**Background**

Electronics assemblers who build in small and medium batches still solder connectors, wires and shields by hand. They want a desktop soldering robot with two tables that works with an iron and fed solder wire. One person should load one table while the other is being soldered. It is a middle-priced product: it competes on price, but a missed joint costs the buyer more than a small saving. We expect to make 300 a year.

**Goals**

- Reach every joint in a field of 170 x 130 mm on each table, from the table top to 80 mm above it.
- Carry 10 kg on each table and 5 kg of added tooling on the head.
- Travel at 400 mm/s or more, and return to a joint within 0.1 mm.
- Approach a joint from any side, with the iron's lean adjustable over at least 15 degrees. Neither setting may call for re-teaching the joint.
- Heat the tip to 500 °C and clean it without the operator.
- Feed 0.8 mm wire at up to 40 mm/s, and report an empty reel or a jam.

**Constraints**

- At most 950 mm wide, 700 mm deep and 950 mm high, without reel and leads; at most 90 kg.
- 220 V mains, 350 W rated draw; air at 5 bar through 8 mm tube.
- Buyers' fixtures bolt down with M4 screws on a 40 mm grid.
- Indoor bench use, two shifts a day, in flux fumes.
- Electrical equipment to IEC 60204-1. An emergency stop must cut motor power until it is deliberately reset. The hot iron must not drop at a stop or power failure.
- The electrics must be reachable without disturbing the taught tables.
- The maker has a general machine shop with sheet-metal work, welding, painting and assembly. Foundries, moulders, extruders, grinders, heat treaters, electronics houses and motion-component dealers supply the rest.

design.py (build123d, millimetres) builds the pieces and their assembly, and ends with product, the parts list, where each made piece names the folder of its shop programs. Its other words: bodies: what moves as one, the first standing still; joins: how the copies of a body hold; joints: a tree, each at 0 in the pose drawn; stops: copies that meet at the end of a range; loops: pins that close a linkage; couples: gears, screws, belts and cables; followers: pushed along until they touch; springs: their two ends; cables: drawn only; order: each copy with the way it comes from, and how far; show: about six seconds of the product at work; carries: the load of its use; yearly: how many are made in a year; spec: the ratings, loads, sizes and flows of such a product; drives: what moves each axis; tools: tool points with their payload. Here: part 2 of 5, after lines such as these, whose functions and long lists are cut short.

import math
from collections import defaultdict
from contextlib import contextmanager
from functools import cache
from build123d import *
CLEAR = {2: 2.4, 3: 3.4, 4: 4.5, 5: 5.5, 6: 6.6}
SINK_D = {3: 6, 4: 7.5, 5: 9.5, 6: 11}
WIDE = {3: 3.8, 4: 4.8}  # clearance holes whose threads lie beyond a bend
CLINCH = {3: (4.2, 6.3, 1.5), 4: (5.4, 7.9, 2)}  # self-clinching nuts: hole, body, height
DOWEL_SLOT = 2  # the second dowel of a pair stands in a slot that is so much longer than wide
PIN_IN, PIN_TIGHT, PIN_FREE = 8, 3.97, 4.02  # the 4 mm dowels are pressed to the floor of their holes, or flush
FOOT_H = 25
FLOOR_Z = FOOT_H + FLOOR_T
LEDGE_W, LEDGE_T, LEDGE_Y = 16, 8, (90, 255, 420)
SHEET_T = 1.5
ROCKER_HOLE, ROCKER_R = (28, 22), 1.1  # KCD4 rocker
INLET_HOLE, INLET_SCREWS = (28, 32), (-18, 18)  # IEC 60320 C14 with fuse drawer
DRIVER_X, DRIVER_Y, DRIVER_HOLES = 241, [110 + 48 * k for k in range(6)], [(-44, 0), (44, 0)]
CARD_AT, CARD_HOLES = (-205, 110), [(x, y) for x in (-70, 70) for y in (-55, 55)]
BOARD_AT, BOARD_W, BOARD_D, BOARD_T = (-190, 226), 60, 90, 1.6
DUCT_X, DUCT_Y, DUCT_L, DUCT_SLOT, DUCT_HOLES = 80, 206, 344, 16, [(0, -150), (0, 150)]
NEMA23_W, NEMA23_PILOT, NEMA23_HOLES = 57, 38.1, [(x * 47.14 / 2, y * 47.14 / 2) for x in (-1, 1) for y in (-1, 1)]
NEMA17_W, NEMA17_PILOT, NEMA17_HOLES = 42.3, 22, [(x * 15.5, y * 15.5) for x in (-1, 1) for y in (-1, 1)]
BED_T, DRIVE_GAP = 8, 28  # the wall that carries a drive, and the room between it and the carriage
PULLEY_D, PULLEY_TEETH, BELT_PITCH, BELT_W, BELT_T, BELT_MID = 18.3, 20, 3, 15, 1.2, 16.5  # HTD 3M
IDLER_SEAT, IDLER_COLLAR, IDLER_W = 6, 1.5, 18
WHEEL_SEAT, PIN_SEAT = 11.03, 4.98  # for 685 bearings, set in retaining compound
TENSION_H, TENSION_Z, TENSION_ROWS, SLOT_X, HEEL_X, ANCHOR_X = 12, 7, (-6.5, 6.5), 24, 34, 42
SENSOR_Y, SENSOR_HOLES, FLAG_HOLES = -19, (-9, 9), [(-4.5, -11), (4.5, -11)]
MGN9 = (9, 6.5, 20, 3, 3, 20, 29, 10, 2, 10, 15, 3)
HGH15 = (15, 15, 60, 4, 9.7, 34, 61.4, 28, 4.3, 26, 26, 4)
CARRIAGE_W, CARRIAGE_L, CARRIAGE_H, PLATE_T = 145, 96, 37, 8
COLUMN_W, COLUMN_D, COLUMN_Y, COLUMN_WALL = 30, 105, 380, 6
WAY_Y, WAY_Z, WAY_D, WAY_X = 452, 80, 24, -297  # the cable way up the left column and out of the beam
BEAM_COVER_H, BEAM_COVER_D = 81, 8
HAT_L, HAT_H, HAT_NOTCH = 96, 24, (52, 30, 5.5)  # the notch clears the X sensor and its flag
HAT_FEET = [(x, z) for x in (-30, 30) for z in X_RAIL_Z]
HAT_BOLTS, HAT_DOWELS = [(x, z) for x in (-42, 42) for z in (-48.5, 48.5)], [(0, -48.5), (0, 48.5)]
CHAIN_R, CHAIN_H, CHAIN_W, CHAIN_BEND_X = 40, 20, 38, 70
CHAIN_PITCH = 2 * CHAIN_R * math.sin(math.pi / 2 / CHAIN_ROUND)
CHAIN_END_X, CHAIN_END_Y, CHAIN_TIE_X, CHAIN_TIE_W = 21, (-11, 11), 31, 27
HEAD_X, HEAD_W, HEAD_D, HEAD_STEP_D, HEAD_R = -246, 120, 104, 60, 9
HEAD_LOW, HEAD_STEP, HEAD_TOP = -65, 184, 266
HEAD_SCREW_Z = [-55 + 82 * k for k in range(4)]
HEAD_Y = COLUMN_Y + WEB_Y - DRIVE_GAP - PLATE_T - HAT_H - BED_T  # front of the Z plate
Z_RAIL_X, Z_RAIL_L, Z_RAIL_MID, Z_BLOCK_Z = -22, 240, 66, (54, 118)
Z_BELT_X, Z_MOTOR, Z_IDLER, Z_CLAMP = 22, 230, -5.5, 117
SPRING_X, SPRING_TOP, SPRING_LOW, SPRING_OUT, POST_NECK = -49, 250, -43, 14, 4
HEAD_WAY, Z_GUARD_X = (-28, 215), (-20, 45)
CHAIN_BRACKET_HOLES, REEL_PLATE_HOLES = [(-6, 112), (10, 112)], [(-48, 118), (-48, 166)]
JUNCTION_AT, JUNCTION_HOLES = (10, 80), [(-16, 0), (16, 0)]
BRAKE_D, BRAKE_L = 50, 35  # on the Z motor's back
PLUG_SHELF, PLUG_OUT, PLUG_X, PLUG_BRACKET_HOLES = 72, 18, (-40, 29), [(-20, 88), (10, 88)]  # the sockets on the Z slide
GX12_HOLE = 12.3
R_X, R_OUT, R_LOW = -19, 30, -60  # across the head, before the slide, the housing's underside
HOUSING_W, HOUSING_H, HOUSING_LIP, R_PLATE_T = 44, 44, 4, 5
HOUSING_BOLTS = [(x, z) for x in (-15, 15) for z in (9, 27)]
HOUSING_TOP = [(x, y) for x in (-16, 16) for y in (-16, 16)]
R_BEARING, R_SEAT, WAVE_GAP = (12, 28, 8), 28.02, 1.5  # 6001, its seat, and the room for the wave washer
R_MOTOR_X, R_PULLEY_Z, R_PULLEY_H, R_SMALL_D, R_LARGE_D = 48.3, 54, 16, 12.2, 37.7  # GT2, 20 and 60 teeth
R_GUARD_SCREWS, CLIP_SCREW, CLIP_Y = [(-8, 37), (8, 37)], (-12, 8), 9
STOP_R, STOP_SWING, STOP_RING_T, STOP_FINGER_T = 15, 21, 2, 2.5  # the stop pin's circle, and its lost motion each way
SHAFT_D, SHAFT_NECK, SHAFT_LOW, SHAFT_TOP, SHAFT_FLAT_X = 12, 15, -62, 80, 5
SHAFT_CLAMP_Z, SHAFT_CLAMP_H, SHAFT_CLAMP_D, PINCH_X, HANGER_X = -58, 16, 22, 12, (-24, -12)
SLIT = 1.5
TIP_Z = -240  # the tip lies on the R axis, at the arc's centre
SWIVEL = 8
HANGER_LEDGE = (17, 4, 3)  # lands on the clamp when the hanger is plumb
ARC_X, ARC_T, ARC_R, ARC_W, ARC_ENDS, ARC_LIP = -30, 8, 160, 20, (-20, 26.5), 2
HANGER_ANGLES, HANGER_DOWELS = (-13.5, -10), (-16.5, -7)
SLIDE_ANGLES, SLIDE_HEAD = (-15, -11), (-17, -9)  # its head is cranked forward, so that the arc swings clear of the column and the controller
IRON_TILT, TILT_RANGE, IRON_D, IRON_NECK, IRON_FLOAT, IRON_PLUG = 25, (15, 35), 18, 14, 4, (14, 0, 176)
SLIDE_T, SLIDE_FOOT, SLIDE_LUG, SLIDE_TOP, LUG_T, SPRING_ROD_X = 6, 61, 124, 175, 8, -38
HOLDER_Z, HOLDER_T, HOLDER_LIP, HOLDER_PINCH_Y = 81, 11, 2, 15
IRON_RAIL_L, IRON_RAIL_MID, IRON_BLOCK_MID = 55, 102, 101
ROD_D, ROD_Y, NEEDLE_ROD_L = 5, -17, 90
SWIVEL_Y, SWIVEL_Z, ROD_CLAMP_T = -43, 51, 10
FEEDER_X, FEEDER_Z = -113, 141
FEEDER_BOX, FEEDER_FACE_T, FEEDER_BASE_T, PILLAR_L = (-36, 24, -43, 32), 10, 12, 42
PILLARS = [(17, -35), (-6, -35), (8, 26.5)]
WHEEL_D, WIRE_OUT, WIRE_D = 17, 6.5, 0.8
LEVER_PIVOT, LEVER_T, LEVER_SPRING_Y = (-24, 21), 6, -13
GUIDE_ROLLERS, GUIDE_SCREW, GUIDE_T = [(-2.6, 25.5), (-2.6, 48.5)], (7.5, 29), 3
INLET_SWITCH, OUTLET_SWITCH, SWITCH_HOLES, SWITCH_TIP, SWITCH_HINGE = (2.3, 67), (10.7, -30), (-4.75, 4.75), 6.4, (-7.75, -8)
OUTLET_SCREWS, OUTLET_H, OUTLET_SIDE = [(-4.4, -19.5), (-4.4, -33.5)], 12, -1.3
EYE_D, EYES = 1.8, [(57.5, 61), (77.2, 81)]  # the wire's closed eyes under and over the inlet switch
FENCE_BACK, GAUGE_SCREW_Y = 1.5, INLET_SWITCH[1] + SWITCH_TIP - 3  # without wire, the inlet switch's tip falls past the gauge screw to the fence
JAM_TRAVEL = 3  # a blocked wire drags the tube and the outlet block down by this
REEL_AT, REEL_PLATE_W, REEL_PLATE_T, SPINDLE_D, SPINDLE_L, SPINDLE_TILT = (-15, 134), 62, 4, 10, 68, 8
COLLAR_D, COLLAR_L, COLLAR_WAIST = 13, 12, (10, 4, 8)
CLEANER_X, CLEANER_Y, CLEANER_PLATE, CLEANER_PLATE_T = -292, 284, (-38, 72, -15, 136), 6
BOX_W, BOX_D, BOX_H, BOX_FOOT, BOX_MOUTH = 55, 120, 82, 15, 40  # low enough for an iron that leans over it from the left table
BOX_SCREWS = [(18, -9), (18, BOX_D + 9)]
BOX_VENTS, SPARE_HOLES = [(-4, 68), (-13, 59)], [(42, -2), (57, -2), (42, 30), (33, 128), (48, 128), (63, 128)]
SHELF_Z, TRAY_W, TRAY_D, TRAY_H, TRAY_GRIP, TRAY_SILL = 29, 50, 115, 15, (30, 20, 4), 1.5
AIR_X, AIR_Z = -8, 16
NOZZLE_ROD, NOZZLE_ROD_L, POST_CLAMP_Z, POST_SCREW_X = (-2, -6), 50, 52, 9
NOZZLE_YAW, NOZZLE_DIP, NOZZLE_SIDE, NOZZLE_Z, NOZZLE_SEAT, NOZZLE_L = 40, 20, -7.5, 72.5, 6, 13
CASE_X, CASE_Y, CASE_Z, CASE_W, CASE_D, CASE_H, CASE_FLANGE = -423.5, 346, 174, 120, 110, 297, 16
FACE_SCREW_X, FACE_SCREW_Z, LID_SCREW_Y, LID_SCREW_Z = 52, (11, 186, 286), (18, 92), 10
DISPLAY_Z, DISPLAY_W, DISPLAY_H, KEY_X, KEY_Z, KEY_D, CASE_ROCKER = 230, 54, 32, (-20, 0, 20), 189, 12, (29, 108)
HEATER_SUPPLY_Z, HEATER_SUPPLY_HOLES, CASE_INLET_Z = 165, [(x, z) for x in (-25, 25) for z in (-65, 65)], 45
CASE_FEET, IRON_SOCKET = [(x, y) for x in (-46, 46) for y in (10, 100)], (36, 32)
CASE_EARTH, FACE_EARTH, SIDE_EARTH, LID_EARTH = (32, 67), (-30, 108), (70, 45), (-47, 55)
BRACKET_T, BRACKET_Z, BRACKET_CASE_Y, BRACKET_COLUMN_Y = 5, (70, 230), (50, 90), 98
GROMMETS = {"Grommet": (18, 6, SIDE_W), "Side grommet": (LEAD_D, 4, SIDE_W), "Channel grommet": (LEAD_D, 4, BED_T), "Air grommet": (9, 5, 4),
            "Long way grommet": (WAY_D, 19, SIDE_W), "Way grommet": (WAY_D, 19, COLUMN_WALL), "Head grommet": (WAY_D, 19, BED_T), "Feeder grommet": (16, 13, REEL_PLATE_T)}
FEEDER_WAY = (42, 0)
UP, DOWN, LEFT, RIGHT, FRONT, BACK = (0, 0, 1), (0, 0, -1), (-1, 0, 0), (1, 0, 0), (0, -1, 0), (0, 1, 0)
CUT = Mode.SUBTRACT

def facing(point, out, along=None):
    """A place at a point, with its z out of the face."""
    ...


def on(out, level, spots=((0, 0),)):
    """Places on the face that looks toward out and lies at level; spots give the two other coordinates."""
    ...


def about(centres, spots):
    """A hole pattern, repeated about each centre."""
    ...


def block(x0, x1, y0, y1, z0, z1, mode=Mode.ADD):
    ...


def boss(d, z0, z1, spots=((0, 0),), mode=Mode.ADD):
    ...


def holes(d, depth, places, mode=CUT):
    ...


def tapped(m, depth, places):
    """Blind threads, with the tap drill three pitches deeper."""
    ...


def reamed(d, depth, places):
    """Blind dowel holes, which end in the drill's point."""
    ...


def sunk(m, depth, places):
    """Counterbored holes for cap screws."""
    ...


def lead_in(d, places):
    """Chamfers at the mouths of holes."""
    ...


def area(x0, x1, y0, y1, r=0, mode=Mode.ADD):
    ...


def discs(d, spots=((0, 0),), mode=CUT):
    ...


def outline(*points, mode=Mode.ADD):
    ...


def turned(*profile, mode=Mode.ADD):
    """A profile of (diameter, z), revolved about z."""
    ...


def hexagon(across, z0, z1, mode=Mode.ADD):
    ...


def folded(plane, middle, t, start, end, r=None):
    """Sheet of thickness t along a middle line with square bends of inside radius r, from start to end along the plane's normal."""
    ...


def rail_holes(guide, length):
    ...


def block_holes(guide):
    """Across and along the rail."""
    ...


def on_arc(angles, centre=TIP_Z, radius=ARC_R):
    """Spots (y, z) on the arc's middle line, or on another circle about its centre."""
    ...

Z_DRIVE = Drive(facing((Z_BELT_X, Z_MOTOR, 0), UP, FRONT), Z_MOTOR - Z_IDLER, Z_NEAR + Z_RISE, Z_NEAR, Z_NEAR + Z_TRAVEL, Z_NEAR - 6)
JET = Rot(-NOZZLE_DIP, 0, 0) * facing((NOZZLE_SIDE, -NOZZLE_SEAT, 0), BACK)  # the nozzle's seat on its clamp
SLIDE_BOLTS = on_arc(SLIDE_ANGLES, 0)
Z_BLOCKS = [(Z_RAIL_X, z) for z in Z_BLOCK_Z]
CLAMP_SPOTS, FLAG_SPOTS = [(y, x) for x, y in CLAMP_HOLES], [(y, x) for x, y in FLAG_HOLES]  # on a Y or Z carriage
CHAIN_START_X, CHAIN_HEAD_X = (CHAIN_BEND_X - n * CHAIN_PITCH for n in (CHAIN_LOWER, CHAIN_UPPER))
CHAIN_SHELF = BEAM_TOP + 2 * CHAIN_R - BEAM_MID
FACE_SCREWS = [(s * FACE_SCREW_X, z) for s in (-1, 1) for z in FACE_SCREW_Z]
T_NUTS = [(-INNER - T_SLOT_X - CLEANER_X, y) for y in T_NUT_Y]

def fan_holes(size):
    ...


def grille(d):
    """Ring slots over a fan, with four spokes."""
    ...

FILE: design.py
@cache
def make_head_bracket():  # its two walls pass above and below the beam cover
    mouth = BEAM_COVER_H / 2 + 1
    with BuildPart() as hat:
        with BuildSketch(Plane.YZ) as section:
            area(-mouth - 4, mouth + 4, 0, HAT_H)
            area(-mouth - 14, mouth + 14, HAT_H / 2, HAT_H)
            area(-mouth, mouth, PLATE_T, HAT_H, mode=CUT)
            fillet(section.vertices(), 0.4)
        extrude(amount=HAT_L / 2, both=True)
        with BuildSketch(), Locations((-HAT_L / 2, 0)):
            RectangleRounded(*HAT_NOTCH)
        extrude(amount=PLATE_T, mode=CUT)
        sunk(5, PLATE_T, on(UP, PLATE_T, HAT_FEET))
        holes(5, HAT_H / 2, on(UP, HAT_H, HAT_BOLTS))
        reamed(PIN_TIGHT, PIN_IN, on(UP, HAT_H, HAT_DOWELS))
        lead_in(PIN_TIGHT, on(UP, HAT_H, HAT_DOWELS))
    return hat.part


# ---------------------------------------------------------------- head
@cache
def make_z_plate():
    half = HEAD_W / 2 - SHEET_T - 0.2
    with BuildPart() as plate:
        with BuildSketch():
            area(-half, half, HEAD_LOW + 2, HEAD_TOP - 3, 2)
            discs(WAY_D, [HEAD_WAY])
            discs(4, [(Z_RAIL_X, Z_RAIL_MID + z) for z in rail_holes(HGH15, Z_RAIL_L)] + [(SPRING_X, SPRING_TOP)])
            discs(4, CHAIN_BRACKET_HOLES + REEL_PLATE_HOLES)
            discs(PIN_FREE, HAT_DOWELS[:1])
            with Locations(HAT_DOWELS[1]):  # the upper dowel only sets its direction
                SlotCenterToCenter(DOWEL_SLOT, PIN_FREE, rotation=90, mode=CUT)
            discs(3, about([JUNCTION_AT], JUNCTION_HOLES))
        extrude(amount=-BED_T)
        Z_DRIVE.drill()
        sunk(5, BED_T, on(UP, 0, HAT_BOLTS))
        tapped(3, 8, on(FRONT, HEAD_LOW + 2, [(x, -BED_T / 2) for x in Z_GUARD_X]))
        for out in (LEFT, RIGHT):
            tapped(3, 7.5, on(out, out[0] * half, [(z, -BED_T / 2) for z in HEAD_SCREW_Z]))
    return plate.part


@cache
def make_z_guard():  # shuts the Z belt's room from below; the hole is for the tension screw's key
    with BuildPart() as guard:
        with BuildSketch():
            area(SPRING_X + 8, HEAD_W / 2 - 2.5, -BED_T, DRIVE_GAP - 2, 2)
            discs(CLEAR[3], [(x, -BED_T / 2) for x in Z_GUARD_X])
            discs(5.5, [(Z_BELT_X, TENSION_Z)])
        extrude(amount=SHEET_T)
    return guard.part


@cache
def make_z_slide():
    with BuildPart() as slide:
        with BuildSketch():
            area(-54, 48, R_LOW, Z_BLOCK_Z[1] + 22, 3)
            discs(5.5, [(x, 22) for x, _ in HAT_BOLTS[::2]])  # a key reaches the head's four screws through these, so that it comes off whole
            discs(3, PLUG_BRACKET_HOLES)
            discs(3, about([(Z_BELT_X, Z_CLAMP)], FLAG_SPOTS))
            discs(3, [(R_X + x, R_LOW + R_PULLEY_Z + R_PULLEY_H + 0.5) for x in SENSOR_HOLES])
            discs(4, [(SPRING_X, SPRING_LOW)])
        extrude(amount=PLATE_T)
        sunk(4, PLATE_T, on(UP, PLATE_T, about(Z_BLOCKS, block_holes(HGH15))))
        sunk(3, PLATE_T, on(UP, PLATE_T, about([(Z_BELT_X, Z_CLAMP)], CLAMP_SPOTS)))
        sunk(5, PLATE_T, on(DOWN, 0, about([(R_X, R_LOW)], HOUSING_BOLTS)))
    return slide.part


@cache
def make_plug_bracket():  # carries the GX12 sockets of the iron and of the R unit
    half = SHEET_T / 2
    with BuildPart() as bracket:
        folded(Plane.YZ, [(PLUG_SHELF + 22, half), (PLUG_SHELF + half, half), (PLUG_SHELF + half, PLUG_OUT + 12)], SHEET_T, PLUG_X[0] - 12, PLUG_X[1] + 12)
        holes(CLEAR[3], SHEET_T, on(DOWN, 0, PLUG_BRACKET_HOLES))
        holes(GX12_HOLE, SHEET_T, on(FRONT, PLUG_SHELF, [(x, PLUG_OUT) for x in PLUG_X]))
    return bracket.part


def coil(outer, wire, length):
    with BuildPart() as spring:
        boss(outer, 0, length)
        boss(outer - 2 * wire, 0, length, mode=CUT)
    return spring.part


BALANCE_SPRING = (14, 1.4, SPRING_TOP - SPRING_LOW - POST_NECK)  # outside, wire, fitted length
IRON_SPRING = (9.4, 0.6, SLIDE_LUG - HOLDER_Z - HOLDER_T)
LEVER_SPRING = (5, 0.7, 12)
JAM_SPRING = (3.5, 0.35, 7.5)


@cache
def make_balance_spring():
    return coil(*BALANCE_SPRING)


@cache
def make_iron_spring():
    return coil(*IRON_SPRING)


@cache
def make_lever_spring():
    return coil(*LEVER_SPRING)


@cache
def make_jam_spring():
    return coil(*JAM_SPRING)


@cache
def make_head_cover():
    x, y = (HEAD_W - SHEET_T) / 2, SHEET_T / 2 - HEAD_D
    with BuildPart() as cover:
        folded(Plane.XY, [(-x, HEAD_STEP_D), (-x, y), (x, y), (x, HEAD_STEP_D)], SHEET_T, HEAD_LOW, HEAD_TOP, HEAD_R - SHEET_T)
        block(0, HEAD_W, 0, HEAD_STEP_D, HEAD_LOW, HEAD_STEP, CUT)
        block(-HEAD_W, 0, 0, HEAD_STEP_D, HEAD_LOW, HEAD_TOP, CUT)
        holes(CLEAR[3], HEAD_W, on(RIGHT, HEAD_W / 2, [(-BED_T / 2, z) for z in HEAD_SCREW_Z]))
    return cover.part


@cache
def make_head_cover_wing():  # welded on and dressed flush: a second long leg would strike the brake's punch
    with BuildPart() as wing:
        block(0, HEAD_STEP_D, HEAD_STEP, HEAD_TOP, 0, SHEET_T)
    return wing.part


@cache
def make_head_cover_top():
    half = HEAD_W / 2 - SHEET_T
    with BuildPart() as top:
        with BuildSketch() as plan:
            area(-half, half, SHEET_T - HEAD_D, HEAD_STEP_D)
            fillet(plan.vertices().group_by(Axis.Y)[0], HEAD_R - SHEET_T)
        extrude(amount=SHEET_T)
    return top.part


@cache
def make_chain_bracket():
    reach = WAY_Y - HEAD_Y - BED_T
    with BuildPart() as bracket:
        folded(Plane.YZ, [(1.5, -30), (1.5, -1.5), (reach + CHAIN_W / 2, -1.5)], 3, -14, 18)
        holes(CLEAR[4], 3, on(FRONT, 0, [(x, z - CHAIN_SHELF) for x, z in CHAIN_BRACKET_HOLES]))
        holes(3, 3, on(UP, 0, [(CHAIN_HEAD_X - CHAIN_END_X - HEAD_X, reach + y) for y in CHAIN_END_Y]))
    return bracket.part


# ---------------------------------------------------------------- R unit
@cache
def make_r_housing():
    seat, lip = R_SEAT, R_BEARING[1] - 4
    with BuildPart() as housing:
        with BuildSketch():
            area(-HOUSING_W / 2, HOUSING_W / 2, -HOUSING_W / 2, R_OUT, 2)
        extrude(amount=HOUSING_H)
        turned((0, 0), (lip, 0), (lip, HOUSING_LIP), (seat, HOUSING_LIP), (seat, HOUSING_H - 0.3), (seat + 0.6, HOUSING_H), (0, HOUSING_H), mode=CUT)
        tapped(4, 9, on(UP, HOUSING_H, HOUSING_TOP))
        tapped(5, 11, on(BACK, R_OUT, HOUSING_BOLTS))
        tapped(3, 6.5, on(FRONT, -HOUSING_W / 2, R_GUARD_SCREWS))
        tapped(3, 7.5, on(LEFT, -HOUSING_W / 2, [CLIP_SCREW]))
    return housing.part


@cache
def make_r_guard():  # covers the R belt, which comes out under the head cover as Z goes down
    left, right, front = -HOUSING_W / 2 - 9, R_MOTOR_X + 22.2, -HOUSING_W / 2
    with BuildPart() as guard:
        folded(Plane.XY, [(left, R_OUT - 1), (left, front - 0.5), (right, front - 0.5), (right, R_OUT - 1)], 1, 32, SHAFT_TOP - 3)
        holes(CLEAR[3], 1, on(BACK, front, R_GUARD_SCREWS))
    return guard.part


@cache
def make_r_motor_plate():  # also presses the wave washer on the upper bearing; the ends of its arc slot stop R
    with BuildPart() as plate:
        with BuildSketch():
            area(-HOUSING_W / 2, R_MOTOR_X + 21, -HOUSING_W / 2, HOUSING_W / 2, 3)
            discs(20)
            with BuildLine(mode=Mode.PRIVATE):
                slot = CenterArc((0, 0), STOP_R, -90 - STOP_SWING, 2 * STOP_SWING)
            SlotArc(slot, 4.2, mode=CUT)
            discs(CLEAR[4], HOUSING_TOP)
            with Locations((R_MOTOR_X, 0)):  # slots, to tension the belt
                SlotCenterToCenter(2, NEMA17_PILOT + 0.2, mode=CUT)
                with Locations(*NEMA17_HOLES):
                    SlotCenterToCenter(2, CLEAR[3], mode=CUT)
        extrude(amount=R_PLATE_T)
    return plate.part


SHAFT_RELIEF = R_PULLEY_Z + R_PULLEY_H  # where the M12 x 1 thread begins
SHAFT_FLAT = R_PULLEY_Z - STOP_FINGER_T  # from here up, for the stop finger, the pulley's set screw and the flag
SHAFT_SHOULDER = SHAFT_CLAMP_Z + SHAFT_CLAMP_H  # the iron unit's seat; a flat under it sets its angle
FLAT_ENDS, CENTRE = (SHAFT_SHOULDER - 3, SHAFT_FLAT - 1), 2  # where the flats run out; depth of the centre holes


@cache
def make_r_shaft():
    d, spigot = SHAFT_D, SHAFT_D - 0.02
    with BuildPart() as shaft:
        turned((0, SHAFT_LOW + CENTRE), (2 * CENTRE, SHAFT_LOW), (spigot - 2, SHAFT_LOW), (spigot, SHAFT_LOW + 1), (spigot, SHAFT_SHOULDER), (SHAFT_NECK, SHAFT_SHOULDER),
               (SHAFT_NECK, HOUSING_LIP), (d, HOUSING_LIP), (d, SHAFT_RELIEF - 2), (10.5, SHAFT_RELIEF - 2), (10.5, SHAFT_RELIEF), (d, SHAFT_RELIEF),
               (d, SHAFT_TOP - 0.8), (d - 1.6, SHAFT_TOP), (2 * CENTRE, SHAFT_TOP), (0, SHAFT_TOP - CENTRE))
        block(SHAFT_FLAT_X, d, -d, d, FLAT_ENDS[1], SHAFT_TOP, CUT)
        block(SHAFT_FLAT_X, d, -d, d, SHAFT_LOW, FLAT_ENDS[0], CUT)
    return shaft.part


def sleeve(outer, bore, length):
    with BuildPart() as ring:
        turned((bore, 0), (outer - 0.6, 0), (outer, 0.3), (outer, length - 0.3), (outer - 0.6, length), (bore, length))
    return ring.part


SPACER_D, SPACER_L = 15.5, HOUSING_H - WAVE_GAP - HOUSING_LIP - 2 * R_BEARING[2]


@cache
def make_inner_spacer():
    return sleeve(SPACER_D, SHAFT_D + 0.2, SPACER_L)


@cache
def make_pulley_spacer():
    return sleeve(SPACER_D, SHAFT_D + 0.2, SHAFT_FLAT - HOUSING_H + WAVE_GAP)


def keyed_hole():
    """A hole for the R shaft, with its flat."""
    discs(SHAFT_D + 0.2)
    area(SHAFT_FLAT_X + 0.1, 7, -4, 4)


@cache
def make_r_flag():  # a half disc: the sensor is dark on one side of home and lit on the other, so the way home is known
    with BuildPart() as flag:
        with BuildSketch():
            Circle(20)
            area(-20, 20, -20, 0, mode=CUT)
            Circle(11)
            keyed_hole()
        extrude(amount=1)
    return flag.part


@cache
def make_stop_finger():  # takes the stop pin along to the end of its slot, 183.5 degrees each side of home
    with BuildPart() as finger:
        with BuildSketch():
            Circle(10.5)
            area(0, STOP_R + 2.5, -2.5, 2.5, 1)
            keyed_hole()
        extrude(amount=STOP_FINGER_T)
    return finger.part


@cache
def make_stop_ring():  # turns freely on the pulley spacer and carries the stop pin
    with BuildPart() as ring:
        with BuildSketch():
            Circle(12)
            with Locations((0, -STOP_R / 2)):
                SlotCenterToCenter(STOP_R, 9, rotation=90)
            discs(SPACER_D + 0.2)
            discs(PIN_TIGHT, [(0, -STOP_R)])
        extrude(amount=STOP_RING_T)
    return ring.part


# ---------------------------------------------------------------- iron unit
@cache
def make_shaft_clamp():
    half, mid = SHAFT_CLAMP_D / 2, SHAFT_CLAMP_H / 2
    with BuildPart() as clamp:
        with BuildSketch():
            area(ARC_X, PINCH_X + 7, -half, half, 1)
            discs(SHAFT_D)
            area(0, PINCH_X + 7, -SLIT / 2, SLIT / 2, mode=CUT)
        extrude(amount=SHAFT_CLAMP_H)
        holes(CLEAR[4], half, on(FRONT, -half, [(PINCH_X, mid)]))
        holes(4, half, on(BACK, half, [(PINCH_X, mid)]))
        tapped(4, 12, on(FRONT, -half, [(x, mid) for x in HANGER_X]))
        holes(4, half, on(BACK, half, [(0, mid)]))  # set screw on the shaft's flat
        lead_in(SHAFT_D, on(UP, SHAFT_CLAMP_H))
    return clamp.part


HANGER_PIVOT, SWIVEL_HOLE = (HANGER_X[1] - ARC_X, SHAFT_CLAMP_H / 2), 4.2


def swivel_path():
    """The way of the hanger's left screw in its slot."""
    return Edge.make_circle(HANGER_X[1] - HANGER_X[0], Plane((*HANGER_PIVOT, 0)), 180, 179.5 + SWIVEL)


@cache
def make_arc_hanger():  # swings on its right screw
    face, (ledge_l, ledge_w, ledge_t) = -SHAFT_CLAMP_D / 2, HANGER_LEDGE
    top = SHAFT_CLAMP_H + ledge_t
    with BuildPart() as hanger:
        with BuildSketch(Plane.YZ) as leg:
            outline((-51, -35), (-14, -35), (-14, -12), (face, -5), (face, top), (face - 6, top), (face - 6, -5), (-51, -22))
            fillet([v for v in leg.vertices() if v.Y < 0], 3.5)
        extrude(amount=ARC_T)
        block(0, 23, face - 6, face, 0, top)
        block(0, ledge_l, face, face + ledge_w, SHAFT_CLAMP_H, top)
        holes(4, ARC_T, on(LEFT, 0, on_arc(HANGER_ANGLES, TIP_Z - SHAFT_CLAMP_Z)))
        holes(PIN_TIGHT, ARC_T, on(LEFT, 0, on_arc(HANGER_DOWELS, TIP_Z - SHAFT_CLAMP_Z)))
        holes(SWIVEL_HOLE, 6, on(BACK, face, [HANGER_PIVOT]))
        with BuildSketch(Plane.XZ.offset(-face)):
            SlotArc(swivel_path(), SWIVEL_HOLE)
        extrude(amount=6, mode=CUT)
    return hanger.part


@cache
def make_arc():
    first, last = TILT_RANGE[0] + SLIDE_ANGLES[0], TILT_RANGE[1] + SLIDE_ANGLES[1]
    with BuildPart() as arc:
        with BuildSketch():
            Circle(ARC_R + ARC_W / 2)
            Circle(ARC_R - ARC_W / 2, mode=CUT)
            outline((0, 0), *on_arc(ARC_ENDS, 0, 2 * ARC_R), mode=Mode.INTERSECT)
            with BuildLine(mode=Mode.PRIVATE):
                slot = CenterArc((0, 0), ARC_R, 90 - last, last - first)
            SlotArc(slot, CLEAR[4], mode=CUT)
            discs(CLEAR[4], on_arc(HANGER_ANGLES, 0))
            discs(PIN_FREE, on_arc(HANGER_DOWELS, 0))
        extrude(amount=ARC_T)
    return arc.part


@cache
def make_slide_base():
    first, last = on_arc(SLIDE_HEAD, 0, 2 * ARC_R - SLIDE_TOP)
    head = [first, *on_arc(SLIDE_HEAD, 0, SLIDE_TOP), last]
    with BuildPart() as base:
        with BuildSketch(Plane.YZ.offset(ARC_X)) as side:
            outline((-11, SLIDE_FOOT), (-11, SLIDE_LUG - 6), *head[:3], (11, SLIDE_LUG + 12), (11, SLIDE_FOOT))
            fillet(side.vertices().sort_by_distance((-11, SLIDE_LUG - 6))[0], 6)
        extrude(amount=SLIDE_T)
        for z, d in ((SLIDE_FOOT, 4), (SLIDE_LUG, 4.2)):
            block(SPRING_ROD_X - 8, ARC_X, -11, 11, z, z + LUG_T)
            holes(d, LUG_T, on(DOWN, z, [(SPRING_ROD_X, 0)]))
        with BuildSketch(Plane.YZ.offset(ARC_X)):  # two lips ride on the arc's edges and keep the iron pointing at its centre
            Circle(SLIDE_TOP + 1)
            Circle(ARC_R + ARC_W / 2 + 0.03, mode=CUT)
            Circle(ARC_R - ARC_W / 2 - 0.03)
            outline(*head, mode=Mode.INTERSECT)
        extrude(amount=-ARC_LIP)
        holes(4, SLIDE_T, on(LEFT, ARC_X, SLIDE_BOLTS))
        holes(3, SLIDE_T, on(LEFT, ARC_X, [(0, IRON_RAIL_MID + z) for z in rail_holes(MGN9, IRON_RAIL_L)]))
    return base.part


HOLDER_X = ARC_X + SLIDE_T + MGN9[7]  # the face on the guide block
HOLDER_BOLTS = about([(0, IRON_BLOCK_MID - HOLDER_Z)], block_holes(MGN9))


@cache
def make_iron_holder():
    front, back, lug, mid = ROD_Y - 7, HOLDER_PINCH_Y + 6, SPRING_ROD_X, HOLDER_T / 2
    with BuildPart() as holder:
        with BuildSketch():
            area(HOLDER_X, -HOLDER_X, front, back)
            area(lug - 8, HOLDER_X, front, 6)
            area(ARC_X - 2, HOLDER_X, -14, 12, 3.5, CUT)
            discs(IRON_NECK + 0.5)
            area(-SLIT / 2, SLIT / 2, 0, back, mode=CUT)
            discs(ROD_D, [(0, ROD_Y)])
            discs(6, [(lug, 0)])
        extrude(amount=HOLDER_T)
        holes(IRON_D, HOLDER_T - HOLDER_LIP, on(UP, HOLDER_T))  # the iron's shoulder seats on the lip, which sets the tip's place
        lead_in(IRON_D, on(UP, HOLDER_T))
        lead_in(6, on(UP, HOLDER_T, [(lug, 0)]))
        block(HOLDER_X, HOLDER_X + 3, -10.5, 10.5, HOLDER_T, 29)
        holes(CLEAR[3], 3, on(LEFT, HOLDER_X, HOLDER_BOLTS))
        holes(CLEAR[4], -HOLDER_X, on(RIGHT, -HOLDER_X, [(HOLDER_PINCH_Y, mid)]))
        holes(4, -HOLDER_X, on(LEFT, HOLDER_X, [(HOLDER_PINCH_Y, mid)]))
        holes(3, 7, on(FRONT, front, [(0, mid)]))
    return holder.part


@cache
def make_spring_guide():  # pressed into the holder up to its shoulder; ends the iron's float at the upper lug
    top = SLIDE_LUG - HOLDER_Z - IRON_FLOAT
    with BuildPart() as guide:
        turned((CLEAR[4], 0.5), (5.4, 0.5), (6.03, 1.3), (6.03, HOLDER_T), (7.8, HOLDER_T), (7.8, top - 0.3), (7.2, top), (CLEAR[4], top))
    return guide.part


def plain_rod(length):
    with BuildPart() as rod:
        boss(ROD_D, 0, length)  # bright bar, h9
        chamfer(rod.edges().filter_by(GeomType.CIRCLE), 0.4)
    return rod.part


@cache
def make_needle_rod():
    return plain_rod(NEEDLE_ROD_L)


@cache
def make_rod_clamp():
    with BuildPart() as clamp:
        with BuildSketch() as plan:
            area(-6, 18, -6, 6)
            area(6, 18, SWIVEL_Y - ROD_Y - 7, 0)
            fillet(plan.vertices(), 3.5)
            discs(ROD_D)
        extrude(amount=ROD_CLAMP_T / 2, both=True)
        holes(3, 6, on(LEFT, -6))
        holes(4.2, 12, on(RIGHT, 18, [(SWIVEL_Y - ROD_Y, 0)]))
    return clamp.part


@cache
def make_needle_swivel():
    with BuildPart() as swivel:
        turned((0, -8), (10, -8), (11, -7.5), (11, 6), (4, 6), (4, 26.4), (2.8, 27), (0, 27))
        holes(ROD_D, 12, on(RIGHT, 6))
        holes(3, 8, on(DOWN, -8))
    return swivel.part

# ---------------------------------------------------------------- wire feeder
@cache
def make_reel_plate():
    x, y = REEL_AT
    with BuildPart() as plate:
        with BuildSketch():
            area(-54, 75, -45, 41, 2)
            area(x - REEL_PLATE_W / 2, x + REEL_PLATE_W / 2, 0, y)
            discs(REEL_PLATE_W, [REEL_AT], Mode.ADD)
            area(x - 12, x + 12, 53, 104, 4, CUT)
            with Locations(*[(x + s * 21.5, z) for s in (-1, 1) for z in (57, 83)], (20, 36), (20, 28), (28, -39)):
                SlotOverall(11, CLEAR[4], mode=CUT)
            discs(CLEAR[5], [REEL_AT])
            with Locations(REEL_AT), PolarLocations(11, 3, 90):
                Circle(CLEAR[5] / 2, mode=CUT)
            discs(CLEAR[4], PILLARS + about([(-FEEDER_X, -FEEDER_Z)], REEL_PLATE_HOLES))
            discs(GROMMETS["Feeder grommet"][0], [FEEDER_WAY])  # the feeder's leads
        extrude(amount=REEL_PLATE_T)
    return plate.part


@cache
def make_reel_spindle():  # its foot is cut aslant, so that it rises and the reel stays on
    foot = Rot(SPINDLE_TILT, 0, 0)
    with BuildPart() as spindle:
        boss(SPINDLE_D, -2, SPINDLE_L)
        split(bisect_by=Plane(foot))
        tapped(5, 12, [foot * facing((0, 0, 0), DOWN)] + on(UP, SPINDLE_L))
    return spindle.part


@cache
def make_reel_collar():
    waist, low, high = COLLAR_WAIST
    with BuildPart() as collar:
        add(sleeve(COLLAR_D, CLEAR[5], COLLAR_L))
        turned((waist, low), (COLLAR_D, low), (COLLAR_D, high), (waist, high), mode=CUT)
    return collar.part


@cache
def make_feeder_pillar():
    with BuildPart() as pillar:
        boss(8, 0, PILLAR_L)
        chamfer(pillar.edges().filter_by(GeomType.CIRCLE), 0.3)
        tapped(4, 10, on(DOWN, 0) + on(UP, PILLAR_L))
    return pillar.part


@cache
def make_feeder_base():
    y = LEVER_SPRING_Y
    with BuildPart() as base:
        with BuildSketch():
            area(*FEEDER_BOX, 2)
            discs(9)
            discs(CLEAR[3], NEMA17_HOLES[1:])
            discs(2.97, [LEVER_PIVOT])
        extrude(amount=-FEEDER_BASE_T)
        with BuildSketch() as pocket:  # for the lever and its spring
            outline((-30, 28), (-18.5, 28), (-18.5, 10), (-9, 7), (-9, -20), (-20, -50), (-42, -50), (-27, y - 8),
                    (-27, y - 4.5), (-33, y - 4.5), (-33, y + 4.5), (-28, y + 4.5))
            fillet(pocket.vertices(), 2.1)
        extrude(amount=-LEVER_T - 0.4, mode=CUT)
        holes(NEMA17_PILOT + 0.1, 2.5, on(DOWN, -FEEDER_BASE_T))
        sunk(4, FEEDER_BASE_T, on(UP, 0, PILLARS))
    return base.part


@cache
def make_feeder_face():
    with BuildPart() as face:
        with BuildSketch():
            area(*FEEDER_BOX, 2)
            with Locations((-WHEEL_D / 2, 0)):
                SlotCenterToCenter(WHEEL_D, WHEEL_D + 4, mode=CUT)
            discs(3.1, [LEVER_PIVOT])
            discs(4, GUIDE_ROLLERS[:1])
            discs(3, OUTLET_SCREWS + [GUIDE_SCREW])
            discs(2, [(OUTLET_SWITCH[0], OUTLET_SWITCH[1] + y) for y in SWITCH_HOLES])
        extrude(amount=-FEEDER_FACE_T)
        sunk(3, FEEDER_FACE_T, on(UP, 0, NEMA17_HOLES[1:]))
    return face.part


@cache
def make_pinch_lever():
    with BuildPart() as lever:
        with BuildSketch() as plan:
            outline((-28, 26), (-20, 26), (-20, 8), (-11, 5), (-11, -5), (-13, -20), (-29, -60), (-36, -57), (-21, -19), (-21, -7), (-26, 2))
            fillet(plan.vertices(), 3)
            discs(3.05, [LEVER_PIVOT])
            discs(6, [(-WHEEL_D, 0)])
        extrude(amount=-LEVER_T)
    return lever.part


WHEEL_Z = IDLER_COLLAR - 0.2 - FEEDER_FACE_T  # the wheels' rear faces
WHEEL_SCREW_Z = 5


@cache
def make_feed_wheel():  # knurled where the wire runs
    with BuildPart() as wheel:
        add(sleeve(WHEEL_D, 5, IDLER_W))
        holes(3, WHEEL_D / 2, on(RIGHT, WHEEL_D / 2, [(0, WHEEL_SCREW_Z)]))
    return wheel.part


@cache
def make_pinch_roller():  # on two 685 bearings; a shallow groove keeps the wire in line
    d, seat, wire = WHEEL_D, WHEEL_SEAT, WIRE_OUT - WHEEL_Z
    with BuildPart() as roller:
        turned((seat, 0), (d - 0.6, 0), (d, 0.3), (d, wire - 1), (d - 0.4, wire - 1), (d - 0.4, wire + 1), (d, wire + 1), (d, IDLER_W - 0.3), (d - 0.6, IDLER_W),
               (seat, IDLER_W), (seat, IDLER_W - 5), (9.5, IDLER_W - 5), (9.5, 5), (seat, 5))
    return roller.part


@cache
def make_guide_plate():
    (low, lower_top), (upper_low, top) = EYES
    fence, wire = -WHEEL_D / 2 - FENCE_BACK, [(-WHEEL_D / 2, WIRE_OUT)]
    with BuildPart() as guide:
        with BuildSketch() as plan:
            outline((-8, 19), (11, 19), (11, 54), (7, 58), (7, top), (-14, top), (-14, 55), (-8, 49))
            fillet([v for v in plan.vertices() if v.Y < 60], 3.5)
        extrude(amount=GUIDE_T)
        with BuildSketch() as wall:  # the fence, with an eye at each end
            outline((-14, low), (-6.5, low), (-6.5, lower_top), (fence, lower_top), (fence, upper_low), (-5.5, upper_low), (-5.5, top), (-14, top))
            fillet([v for v in wall.vertices() if abs(v.X - fence) < 0.01], 1.6)
        extrude(amount=WIRE_OUT + 3)
        holes(EYE_D, top - low, on(BACK, top, wire))
        lead_in(EYE_D, on(BACK, top, wire) + on(FRONT, low, wire))
        holes(3, 5, on(LEFT, -14, [(GAUGE_SCREW_Y, WIRE_OUT)]))  # a set screw backs the wire against the switch, and is set to its gauge
        holes(CLEAR[4], GUIDE_T, on(DOWN, 0, GUIDE_ROLLERS[:1]))
        holes(4, GUIDE_T, on(DOWN, 0, GUIDE_ROLLERS[1:]))
        holes(CLEAR[3], GUIDE_T, on(DOWN, 0, [GUIDE_SCREW]))
        holes(2, GUIDE_T, on(DOWN, 0, [(INLET_SWITCH[0], INLET_SWITCH[1] + y) for y in SWITCH_HOLES]))
    return guide.part


@cache
def make_outlet_block():  # slides on two shoulder screws; its ramp works the jam switch
    low, wire, (x, y) = FEEDER_BOX[2], [(-WHEEL_D / 2, WIRE_OUT)], OUTLET_SCREWS[1]
    crest = OUTLET_SIDE + 2.2
    with BuildPart() as outlet:
        with BuildSketch() as plan:
            outline((-14, low), (OUTLET_SIDE, low), (OUTLET_SIDE, -22.7), (crest, -20.3), (crest, -17), (-6.5, -10), (-10.5, -10), (-14, -18))
            fillet(plan.vertices().sort_by_distance((OUTLET_SIDE, -22.7))[0], 2)
            with Locations(*about(OUTLET_SCREWS, [(0, JAM_TRAVEL / 2)])):
                SlotOverall(4 + JAM_TRAVEL, 4.1, rotation=90, mode=CUT)
        extrude(amount=OUTLET_H - 0.15)
        with BuildSketch(), Locations((x, y + 5.25)):  # the spring's pocket
            SlotOverall(10.5, 4.1, rotation=90)
        extrude(amount=3.8, mode=CUT)
        tapped(5, 5, on(FRONT, low, wire))
        holes(2.5, -low, on(FRONT, low, wire))
    return outlet.part


# ---------------------------------------------------------------- tip cleaner
@cache
def make_cleaner_plate():
    with BuildPart() as plate:
        with BuildSketch():
            area(*CLEANER_PLATE, 2)
            discs(3, BOX_SCREWS + SPARE_HOLES)
        extrude(amount=-CLEANER_PLATE_T)
        sunk(4, CLEANER_PLATE_T, on(UP, 0, T_NUTS))
    return plate.part


@cache
def make_cleaner_box():
    t = SHEET_T / 2
    with BuildPart() as box:
        folded(Plane.YZ, [(-BOX_FOOT, t), (t, t), (t, BOX_H - t), (BOX_D - t, BOX_H - t), (BOX_D - t, t), (BOX_D + BOX_FOOT, t)], SHEET_T, -BOX_W / 2, BOX_W / 2)
        block(-BOX_MOUTH / 2, BOX_MOUTH / 2, 0, 84, 63, BOX_H, CUT)
        holes(CLEAR[3], SHEET_T, on(DOWN, 0, BOX_SCREWS))
        holes(12.3, SHEET_T, on(FRONT, 0, [(AIR_X, AIR_Z)]))
        holes(CLEAR[3], SHEET_T, on(FRONT, 0, [(POST_SCREW_X, POST_CLAMP_Z)]))
        holes(CLEAR[3], SHEET_T, on(BACK, BOX_D, BOX_VENTS))
        holes(GROMMETS["Air grommet"][0], SHEET_T, on(BACK, BOX_D, [(AIR_X, AIR_Z)]))
        sill = SHELF_Z + TRAY_SILL
        block(-TRAY_W / 2 - 0.3, TRAY_W / 2 + 0.3, BOX_D - SHEET_T, BOX_D, sill, sill + TRAY_H + 0.6, CUT)  # the tray's way out
    return box.part


@cache
def make_cleaner_wall():
    with BuildPart() as wall:
        with BuildSketch() as side:
            area(SHEET_T, BOX_D - SHEET_T, 0, BOX_H - SHEET_T)
            fillet(side.vertices().group_by(Axis.Y)[-1], SHEET_T)
        extrude(amount=SHEET_T)
    return wall.part


@cache
def make_cleaner_shelf():  # carries the tray over the air tube
    with BuildPart() as shelf:
        block(SHEET_T - BOX_W / 2, BOX_W / 2 - SHEET_T, SHEET_T, BOX_D - SHEET_T, -SHEET_T, 0)
    return shelf.part


@cache
def make_waste_tray():  # a drawer that fills the box; it drops in behind the sill, and is lifted and drawn out by its grip
    width, length, thick = TRAY_GRIP
    with BuildPart() as tray:
        with BuildSketch() as plan:
            area(-TRAY_W / 2, TRAY_W / 2, -TRAY_D / 2, TRAY_D / 2)
            area(-width / 2, width / 2, 0, TRAY_D / 2 + length)
            fillet(plan.vertices(), 4.2)
        extrude(amount=TRAY_H)
        block(-TRAY_W, TRAY_W, TRAY_D / 2, TRAY_D, 0, TRAY_H - thick, CUT)
        with BuildSketch(Plane.XY.offset(2)):
            RectangleRounded(TRAY_W - 3, TRAY_D - 4, 4.5)
        extrude(amount=TRAY_H, mode=CUT)
    return tray.part


@cache
def make_post_clamp():
    x, y = NOZZLE_ROD
    with BuildPart() as clamp:
        with BuildSketch():
            area(x - 6, POST_SCREW_X + 5, -13, 0, 1)
            discs(ROD_D, [NOZZLE_ROD])
        extrude(amount=6, both=True)
        holes(CLEAR[3], 13, on(BACK, 0, [(POST_SCREW_X, 0)]))
        holes(3, 13 + y, on(FRONT, -13, [(x, 0)]))
    return clamp.part


@cache
def make_nozzle_rod():
    return plain_rod(NOZZLE_ROD_L)


@cache
def make_nozzle_clamp():  # aims the jet down into the box
    slope, seat = math.tan(math.radians(NOZZLE_DIP)), -NOZZLE_SEAT / math.cos(math.radians(NOZZLE_DIP))
    left = NOZZLE_SIDE - 6
    with BuildPart() as clamp:
        with BuildSketch(Plane.YZ.offset(left)):
            outline((seat - 6 * slope, -6), (5, -6), (5, 7), (seat + 7 * slope, 7))
        extrude(amount=6 - left)
        holes(ROD_D, 13, on(UP, 7))
        holes(ROD_D, 15, [JET * Rot(180, 0, 0)])
        holes(3, 6, on(LEFT, left) + on(RIGHT, 6))
    return clamp.part


@cache
def make_air_nozzle():
    with BuildPart() as nozzle:
        turned((2.5, -9), (8.4, -9), (9, -8.7), (9, 0), (ROD_D - 0.05, 0), (ROD_D - 0.05, NOZZLE_L - 1), (3.5, NOZZLE_L), (2.5, NOZZLE_L))
        tapped(5, 5, on(DOWN, -9))
    return nozzle.part


# ---------------------------------------------------------------- temperature controller
CASE_SIDE_X = CASE_W / 2 - SHEET_T
LID_SCREWS = [(y, z) for y in LID_SCREW_Y for z in (LID_SCREW_Z, CASE_H - LID_SCREW_Z)]


def case_side(right):
    x, t = CASE_SIDE_X - SHEET_T / 2, 1.5 * SHEET_T
    with BuildPart() as side:
        folded(Plane.XY, [(x - 13, t), (x, t), (x, CASE_D - t), (x - 13, CASE_D - t)], SHEET_T, 2 * SHEET_T, CASE_H - 2 * SHEET_T)
        holes(CLINCH[3][0], CASE_D, on(FRONT, 0, [(FACE_SCREW_X, z) for z in FACE_SCREW_Z]))
        holes(CLINCH[3][0], SHEET_T, on(RIGHT, CASE_SIDE_X, LID_SCREWS))
        if right:
            holes(CLEAR[4], SHEET_T, on(RIGHT, CASE_SIDE_X, [(y, z) for y in BRACKET_CASE_Y for z in BRACKET_Z]))
        else:
            mirror(about=Plane.YZ, mode=Mode.REPLACE)
    return side.part


@cache
def make_case_left():
    return case_side(right=False)


@cache
def make_case_right():
    return case_side(right=True)


def case_lid():
    x = (CASE_W - SHEET_T) / 2
    folded(Plane.XZ, [(-x, CASE_FLANGE), (-x, SHEET_T / 2), (x, SHEET_T / 2), (x, CASE_FLANGE)], SHEET_T, -CASE_D, 0)
    holes(CLEAR[3], CASE_W, on(RIGHT, CASE_W / 2, [(y, LID_SCREW_Z) for y in LID_SCREW_Y]))


@cache
def make_case_bottom():
    with BuildPart() as lid:
        case_lid()
        holes(GX12_HOLE, SHEET_T, on(DOWN, 0, [IRON_SOCKET]))  # GX12 socket
    return lid.part


@cache
def make_case_top():
    slots = grille(78)
    with BuildPart() as lid:
        case_lid()
        with BuildSketch(), Locations((0, CASE_D / 2)):
            add(slots)
            discs(CLEAR[4], fan_holes(80), Mode.ADD)
        extrude(amount=SHEET_T, mode=CUT)
    return lid.part


@cache
def make_case_face():
    with BuildPart() as face:
        with BuildSketch():
            area(1 - CASE_SIDE_X, CASE_SIDE_X - 1, 2, CASE_H - 2, 1.5)
            discs(WIDE[3], FACE_SCREWS)
            discs(KEY_D + 0.6, [(x, KEY_Z) for x in KEY_X])
            with Locations((0, DISPLAY_Z)):
                Rectangle(DISPLAY_W, DISPLAY_H, mode=CUT)
            with Locations(CASE_ROCKER):
                RectangleRounded(*ROCKER_HOLE, ROCKER_R, rotation=90, mode=CUT)
        extrude(amount=SHEET_T)
    return face.part


@cache
def make_case_back():
    with BuildPart() as back:
        with BuildSketch():
            area(1 - CASE_SIDE_X, CASE_SIDE_X - 1, 2, CASE_H - 2, 1.5)
            discs(WIDE[3], FACE_SCREWS)
            discs(CLEAR[3], about([(0, HEATER_SUPPLY_Z)], HEATER_SUPPLY_HOLES) + [(x, CASE_INLET_Z) for x in INLET_SCREWS])
            discs(CLEAR[4], [CASE_EARTH])
            with Locations((0, CASE_INLET_Z)):
                Rectangle(*INLET_HOLE, mode=CUT)
            with Locations((0, 15)), GridLocations(8, 0, 10, 1):  # air inlet
                SlotOverall(16, 4, rotation=90, mode=CUT)
        extrude(amount=SHEET_T)
    return back.part


@cache
def make_case_bracket():
    bolt = COLUMN_Y + BRACKET_COLUMN_Y - CASE_Y
    with BuildPart() as bracket:
        with BuildSketch():
            area(BRACKET_CASE_Y[0] - 12, bolt + 8, BRACKET_Z[0] - 15, BRACKET_Z[1] + 15, 3)
            discs(4, [(y, z) for y in BRACKET_CASE_Y for z in BRACKET_Z])
            discs(CLEAR[5], [(bolt, z) for z in BRACKET_Z])
        extrude(amount=BRACKET_T)
    return bracket.part


# ---------------------------------------------------------------- bought: fasteners and bearings
@cache
def make_screw(kind, m, length):
    """ISO 4762 cap screw, ISO 7380 button screw or ISO 4026 set screw."""
    with BuildPart() as screw:
        tip = [(0, -length), (0.76 * m, -length), (m, 0.12 * m - length), (m, 0)]
        if kind == "Cap":
            head = {2: 3.8, 3: 5.5, 4: 7, 5: 8.5, 6: 10}[m]
            turned(*tip, (head, 0), (head, 0.9 * m), (0.9 * head, m), (0, m))
            hexagon({2: 1.5, 3: 2.5}.get(m, m - 1), 0.45 * m, m, CUT)
        elif kind == "Button":
            turned(*tip, (1.9 * m, 0), (1.9 * m, 0.08 * m), (1.72 * m, 0.22 * m), (m, 0.55 * m), (0, 0.55 * m))
            hexagon((m + 1) / 2, 0.22 * m, m, CUT)
        else:
            turned(*tip, (0, 0))
            hexagon(m / 2, -1.5, 0, CUT)
    return screw.part


@cache
def make_nut(thread, across, height):
    with BuildPart() as nut:
        hexagon(across, 0, height)
        boss(thread, 0, height, mode=CUT)
    return nut.part


@cache
def make_clinch_nut(m):
    shank, body, height = CLINCH[m]
    with BuildPart() as nut:
        turned((m, -0.9), (shank, -0.9), (shank, 0), (body, 0), (body, height), (m, height))
    return nut.part


@cache
def make_shoulder_screw():
    with BuildPart() as screw:
        turned((0, -7), (3, -7), (3, 0), (4, 0), (4, OUTLET_H), (7, OUTLET_H), (7, OUTLET_H + 3), (0, OUTLET_H + 3))
        hexagon(2, OUTLET_H + 1, OUTLET_H + 3, CUT)
    return screw.part


@cache
def make_ring(bore, outer, height):
    """A washer, a bearing ring, a buffer or a round standoff."""
    with BuildPart() as ring:
        boss(outer, 0, height)
        boss(bore, 0, height, mode=CUT)
    return ring.part


@cache
def make_wave_washer():  # 3 high when free; it presses with 60 N in its gap, and its waves are drawn as straight flanks
    rise = WAVE_GAP - 0.1
    waves = [(-14, 0.55 * rise), (-9, 0), (0, rise), (9, 0), (14, 0.55 * rise)]
    with BuildPart() as washer:
        with BuildSketch(Plane.XZ):
            outline(*waves, *[(x, z + 0.3) for x, z in waves[::-1]])
        extrude(amount=14, both=True)
        boss(27.5, -1, 3, mode=Mode.INTERSECT)
        boss(22, -1, 3, mode=CUT)
    return washer.part


@cache
def make_cable_clip():
    with BuildPart() as clip:
        block(-4, CLIP_Y, -4, 4, 0, 2)
        holes(7, 8, on(BACK, 4, [(CLIP_Y, 3.5)]), Mode.ADD)
        holes(4, 8, on(BACK, 4, [(CLIP_Y, 3.5)]))
        holes(CLEAR[3], 2, on(UP, 2))
    return clip.part


@cache
def make_dowel(d, length):
    with BuildPart() as dowel:
        boss(d, 0, length)
        chamfer(dowel.edges().filter_by(GeomType.CIRCLE), d / 10)
    return dowel.part


@cache
def make_thumb_nut():
    with BuildPart() as nut:
        turned((4, 0), (8, 0), (8, 5.2), (16, 5.2), (16, 9.2), (4, 9.2))
    return nut.part


@cache
def make_hex_post(across, height, stud):
    with BuildPart() as post:
        hexagon(across, 0, height)
        boss(3, -stud, 0)
        boss(3, 0.5, height, mode=CUT)
    return post.part


@cache
def make_t_nut():
    with BuildPart() as nut:
        block(-4.5, 4.5, -6, 6, -4, 0)
        boss(4, -4, 0, mode=CUT)
    return nut.part


@cache
def make_spring_post():
    with BuildPart() as post:
        turned((0, -7), (4, -7), (4, 0), (7, 0), (7, SPRING_OUT - 7.2), (POST_NECK, SPRING_OUT - 7.2), (POST_NECK, SPRING_OUT + 7.2), (7, SPRING_OUT + 7.2), (7, 24), (0, 24))
    return post.part


@cache
def make_pad(d, height):
    with BuildPart() as pad:
        turned((0, 0), (d, 0), (0.84 * d, -height), (0, -height))
    return pad.part


@cache
def make_foot():
    with BuildPart() as foot:
        turned((0, 0), (36, 0), (42, FOOT_H), (8, FOOT_H), (8, FLOOR_Z + LEDGE_T), (0, FLOOR_Z + LEDGE_T))
    return foot.part


@cache
def make_grommet(d, bore, length):
    with BuildPart() as grommet:
        turned((bore, -length), (d + 0.2, -length), (d + 0.2, 0), (d + 4, 0), (d + 3, 1.5), (bore, 1.5))
    return grommet.part


# ---------------------------------------------------------------- bought: drives
@cache
def make_large_stator(length, brake=False):
    half = NEMA23_W / 2
    with BuildPart() as stator:
        with BuildSketch():
            RectangleRounded(NEMA23_W, NEMA23_W, 4)
            discs(5, NEMA23_HOLES)
        extrude(amount=-5)
        with BuildSketch():
            Rectangle(NEMA23_W, NEMA23_W)
            with GridLocations(NEMA23_W, NEMA23_W, 2, 2):
                RectangleRounded(20, 20, 4, mode=CUT)
        extrude(amount=-length)
        boss(NEMA23_PILOT, 0, 1.6)
        block(half, half + 5, -7, 7, -22, -14)  # keyed socket
        turned((0, 2), (8.1, 2), (8.1, -10), (33, -10), (33, 10 - length), (8.1, 10 - length), (8.1, -length), (0, -length), mode=CUT)
        if brake:  # springs close it when its coil has no current
            turned((8.1, -length), (BRAKE_D, -length), (BRAKE_D, 1 - length - BRAKE_L), (BRAKE_D - 2, -length - BRAKE_L), (8.1, -length - BRAKE_L))
    return stator.part


@cache
def make_small_stator(port=5):
    half = NEMA17_W / 2
    with BuildPart() as stator:
        with BuildSketch() as plan:
            Rectangle(NEMA17_W, NEMA17_W)
            chamfer(plan.vertices(), 4)
        extrude(amount=-40)
        boss(NEMA17_PILOT, 0, 2)
        block(half, half + port, -7, 7, -38, -30)  # keyed socket, or the bush of a fixed lead
        holes(3, 5, on(UP, 0, NEMA17_HOLES))
        turned((0, 2), (5.1, 2), (5.1, -10), (25, -10), (25, -30), (5.1, -30), (5.1, -40), (0, -40), mode=CUT)
    return stator.part


@cache
def make_rotor(length, core, shaft, reach, tail=0):
    with BuildPart() as rotor:
        boss(shaft, 1 - length - tail, reach)
        chamfer(rotor.edges().sort_by(Axis.Z)[-1], 0.3)
        boss(core, 10.1 - length, -10.1)
        block(shaft / 2 - 0.5, shaft, -shaft, shaft, 7, reach, CUT)
    return rotor.part


def toothed(d, teeth, groove, z0, z1, flange):
    """The toothed rim of a timing pulley, between two flanges."""
    with BuildSketch(Plane.XY.offset(z0)) as rim:
        Circle(d / 2)
        with PolarLocations(d / 2 - 0.15, teeth, 180 / teeth):
            Circle(groove / 2, mode=CUT)
    extrude(rim.sketch, z1 - z0)
    boss(flange, z0 - 1, z0)
    boss(flange, z1, z1 + 1)


@cache
def make_drive_pulley():
    with BuildPart() as pulley:
        toothed(PULLEY_D, PULLEY_TEETH, 1.9, -8, 8, 22)
        boss(18, -17, -9)
        boss(8, -17, 9, mode=CUT)
        holes(4, 9, on(RIGHT, 9, [(0, -13)]))
    return pulley.part


@cache
def make_idler():
    with BuildPart() as idler:
        toothed(PULLEY_D, PULLEY_TEETH, 1.9, 1, IDLER_W - 1, 22)
        boss(9.5, 0, IDLER_W, mode=CUT)
        holes(WHEEL_SEAT, 5, on(DOWN, 0) + on(UP, IDLER_W))
    return idler.part


@cache
def make_r_pulley(d, teeth, bore, hub):
    with BuildPart() as pulley:
        toothed(d, teeth, 1.2, 1, 8, d + 4)
        boss(hub, 9, R_PULLEY_H)
        boss(bore, 0, R_PULLEY_H, mode=CUT)
        holes(4, hub / 2, on(RIGHT, hub / 2, [(0, 12)]))
    return pulley.part


@cache
def make_belt(span, first=PULLEY_D, second=PULLEY_D, width=BELT_W, back=BELT_T):
    lean = (first - second) / 2 / span
    with BuildPart() as belt:
        with BuildSketch():
            for grow, mode in ((back, Mode.ADD), (0, CUT)):
                a, b = first / 2 + grow, second / 2 + grow
                p, q = (a * lean, a * math.sqrt(1 - lean**2)), (span + b * lean, b * math.sqrt(1 - lean**2))
                with BuildLine():
                    Line(q, p)
                    ThreePointArc(p, (-a, 0), (p[0], -p[1]))
                    Line((p[0], -p[1]), (q[0], -q[1]))
                    ThreePointArc((q[0], -q[1]), (span + b, 0), q)
                make_face(mode=mode)
        extrude(amount=width / 2, both=True)
    return belt.part


@cache
def make_rail(guide, length):
    width, height, _, m, seat = guide[:5]
    with BuildPart() as rail:
        with BuildSketch(Plane.XZ):
            area(-width / 2, width / 2, 0, height)
            with Locations((-width / 2, 0.7 * height), (width / 2, 0.7 * height)):  # raceways
                Rectangle(0.16 * width, 0.25 * height, mode=CUT)
        extrude(amount=length / 2, both=True)
        bolts = on(UP, height, [(0, y) for y in rail_holes(guide, length)])
        holes(CLEAR[m], height, bolts)
        holes(SINK_D[m], height - seat, bolts)
    return rail.part


@cache
def make_guide_block(guide):
    rail_w, rail_h, _, _, _, width, length, top, under, _, _, m = guide
    with BuildPart() as runner:
        with BuildSketch(Plane.XZ):
            area(-width / 2, width / 2, under, top)
            area(-rail_w / 2 - 0.05, rail_w / 2 + 0.05, 0, rail_h + 0.05, mode=CUT)
            with Locations((-rail_w / 2, 0.7 * rail_h), (rail_w / 2, 0.7 * rail_h)):  # the rows of balls
                Rectangle(0.16 * rail_w - 0.1, 0.25 * rail_h - 0.06)
        extrude(amount=length / 2, both=True)
        for s in (-1, 1):  # end caps with wipers
            block(-width, width, s * 0.35 * length, s * length, top - 0.5, top, CUT)
        holes(m, min(1.5 * m, top - rail_h), on(UP, top, block_holes(guide)))
    return runner.part


def chain_cheeks(inner, x0, x1, eye):
    """A pair of a chain link's side plates: the inner ones carry the pins, the outer ones the eyes."""
    half = CHAIN_W / 2
    near, far = (half - 5, half - 2.6) if inner else (half - 2.4, half)
    for s in (-1, 1):
        block(x0, x1, s * near, s * far, -CHAIN_H / 2, CHAIN_H / 2)
        holes(CHAIN_H - 0.4, far - near, on((0, s, 0), s * far, [(eye, 0)]), Mode.ADD)
        holes(5 if inner else 5.2, 2.6, on((0, s, 0), s * half, [(eye, 0)]), Mode.ADD if inner else CUT)


@cache
def make_chain_link():
    with BuildPart() as link:
        chain_cheeks(True, 0, CHAIN_PITCH - 6.6, 0)
        chain_cheeks(False, 6.6, CHAIN_PITCH, CHAIN_PITCH)
        for s in (-1, 1):  # room for the neighbours' plates
            holes(CHAIN_H + 0.4, 2.4, on((0, s, 0), s * CHAIN_W / 2) + on((0, s, 0), s * (CHAIN_W / 2 - 2.6), [(CHAIN_PITCH, 0)]))
            holes(5, 2.6, on((0, s, 0), s * (CHAIN_W / 2 - 0.4)), Mode.ADD)
            block(7, CHAIN_PITCH - 7, -CHAIN_W / 2, CHAIN_W / 2, s * (CHAIN_H / 2 - 2), s * CHAIN_H / 2)
    return link.part


@cache
def make_chain_end(moving):
    s = 1 if moving else -1
    with BuildPart() as end:
        chain_cheeks(moving, 0, s * (CHAIN_END_X + 6), 0)
        block(s * 11, s * (CHAIN_END_X + 6), -CHAIN_W / 2, CHAIN_W / 2, s * (CHAIN_H / 2 - 2), s * CHAIN_H / 2)
        block(s * (CHAIN_END_X + 4), s * (CHAIN_END_X + 6), -CHAIN_TIE_W / 2, CHAIN_TIE_W / 2, s * 2, s * CHAIN_H / 2)
        block(s * (CHAIN_END_X + 4), s * (CHAIN_TIE_X + 4), -CHAIN_TIE_W / 2, CHAIN_TIE_W / 2, s * 2, s * 5)  # the tongue that the cables are tied to
        holes(CLEAR[3], 2, on((0, 0, s), s * CHAIN_H / 2, [(s * CHAIN_END_X, y) for y in CHAIN_END_Y]))
    return end.part


@cache
def make_cable_tie():
    half = CHAIN_TIE_W / 2
    with BuildPart() as tie:
        block(-1.8, 1.8, -half - 1, half + 1, -6, 3)
        block(-1.8, 1.8, -half, half, -5, 2, CUT)
    return tie.part


# ---------------------------------------------------------------- bought: electrics
@cache
def make_supply(w, d, h, m, spots, terminals):
    """An enclosed power supply, with a covered terminal strip at its -y end."""
    with BuildPart() as supply:
        block(-w / 2, w / 2, -d / 2, d / 2, 0, h)
        block(2 - w / 2, w / 2, -d / 2, 12 - d / 2, 18, h, CUT)
        with Locations((0, -d / 2, 12)), GridLocations(9.5, 0, terminals, 1):
            Box(7, 2, 7, mode=CUT)
        with Locations((0, 10, h)), GridLocations(8, 0, int(w / 10), 1):  # vents
            Box(3, d / 2, 2, mode=CUT)
        holes(m, 6, on(DOWN, 0, spots))
    return supply.part


@cache
def make_driver():
    with BuildPart() as driver:
        block(-48, 48, -16.5, 16.5, 0, 3)
        block(-39, 39, -16.5, 16.5, 3, 58)
        with Locations((0, 16.5, 33)), GridLocations(8, 0, 9, 1):  # fins
            Box(5, 14, 54, mode=CUT)
        holes(CLEAR[4], 3, on(DOWN, 0, DRIVER_HOLES))
    return driver.part


DRIVER_PLUG_X = {"power": -27, "motor": -2, "signal": 24}


@cache
def make_driver_plugs():
    with BuildPart() as plugs:
        block(-37, 37, -10, 4, 0, 2)
        for x in DRIVER_PLUG_X.values():
            block(x - 10, x + 10, -9, 3, 2, 12)
    return plugs.part


CARD_PLUG_Y = [DUCT_SLOT * k for k in range(-3, 4)]
CARD_FRONT_X = [14 * k for k in range(-4, 5)]


@cache
def make_motion_card():
    with BuildPart() as card:
        block(-75, 75, -60, 60, 0, BOARD_T)
        holes(3.2, BOARD_T, on(DOWN, 0, CARD_HOLES))
    return card.part
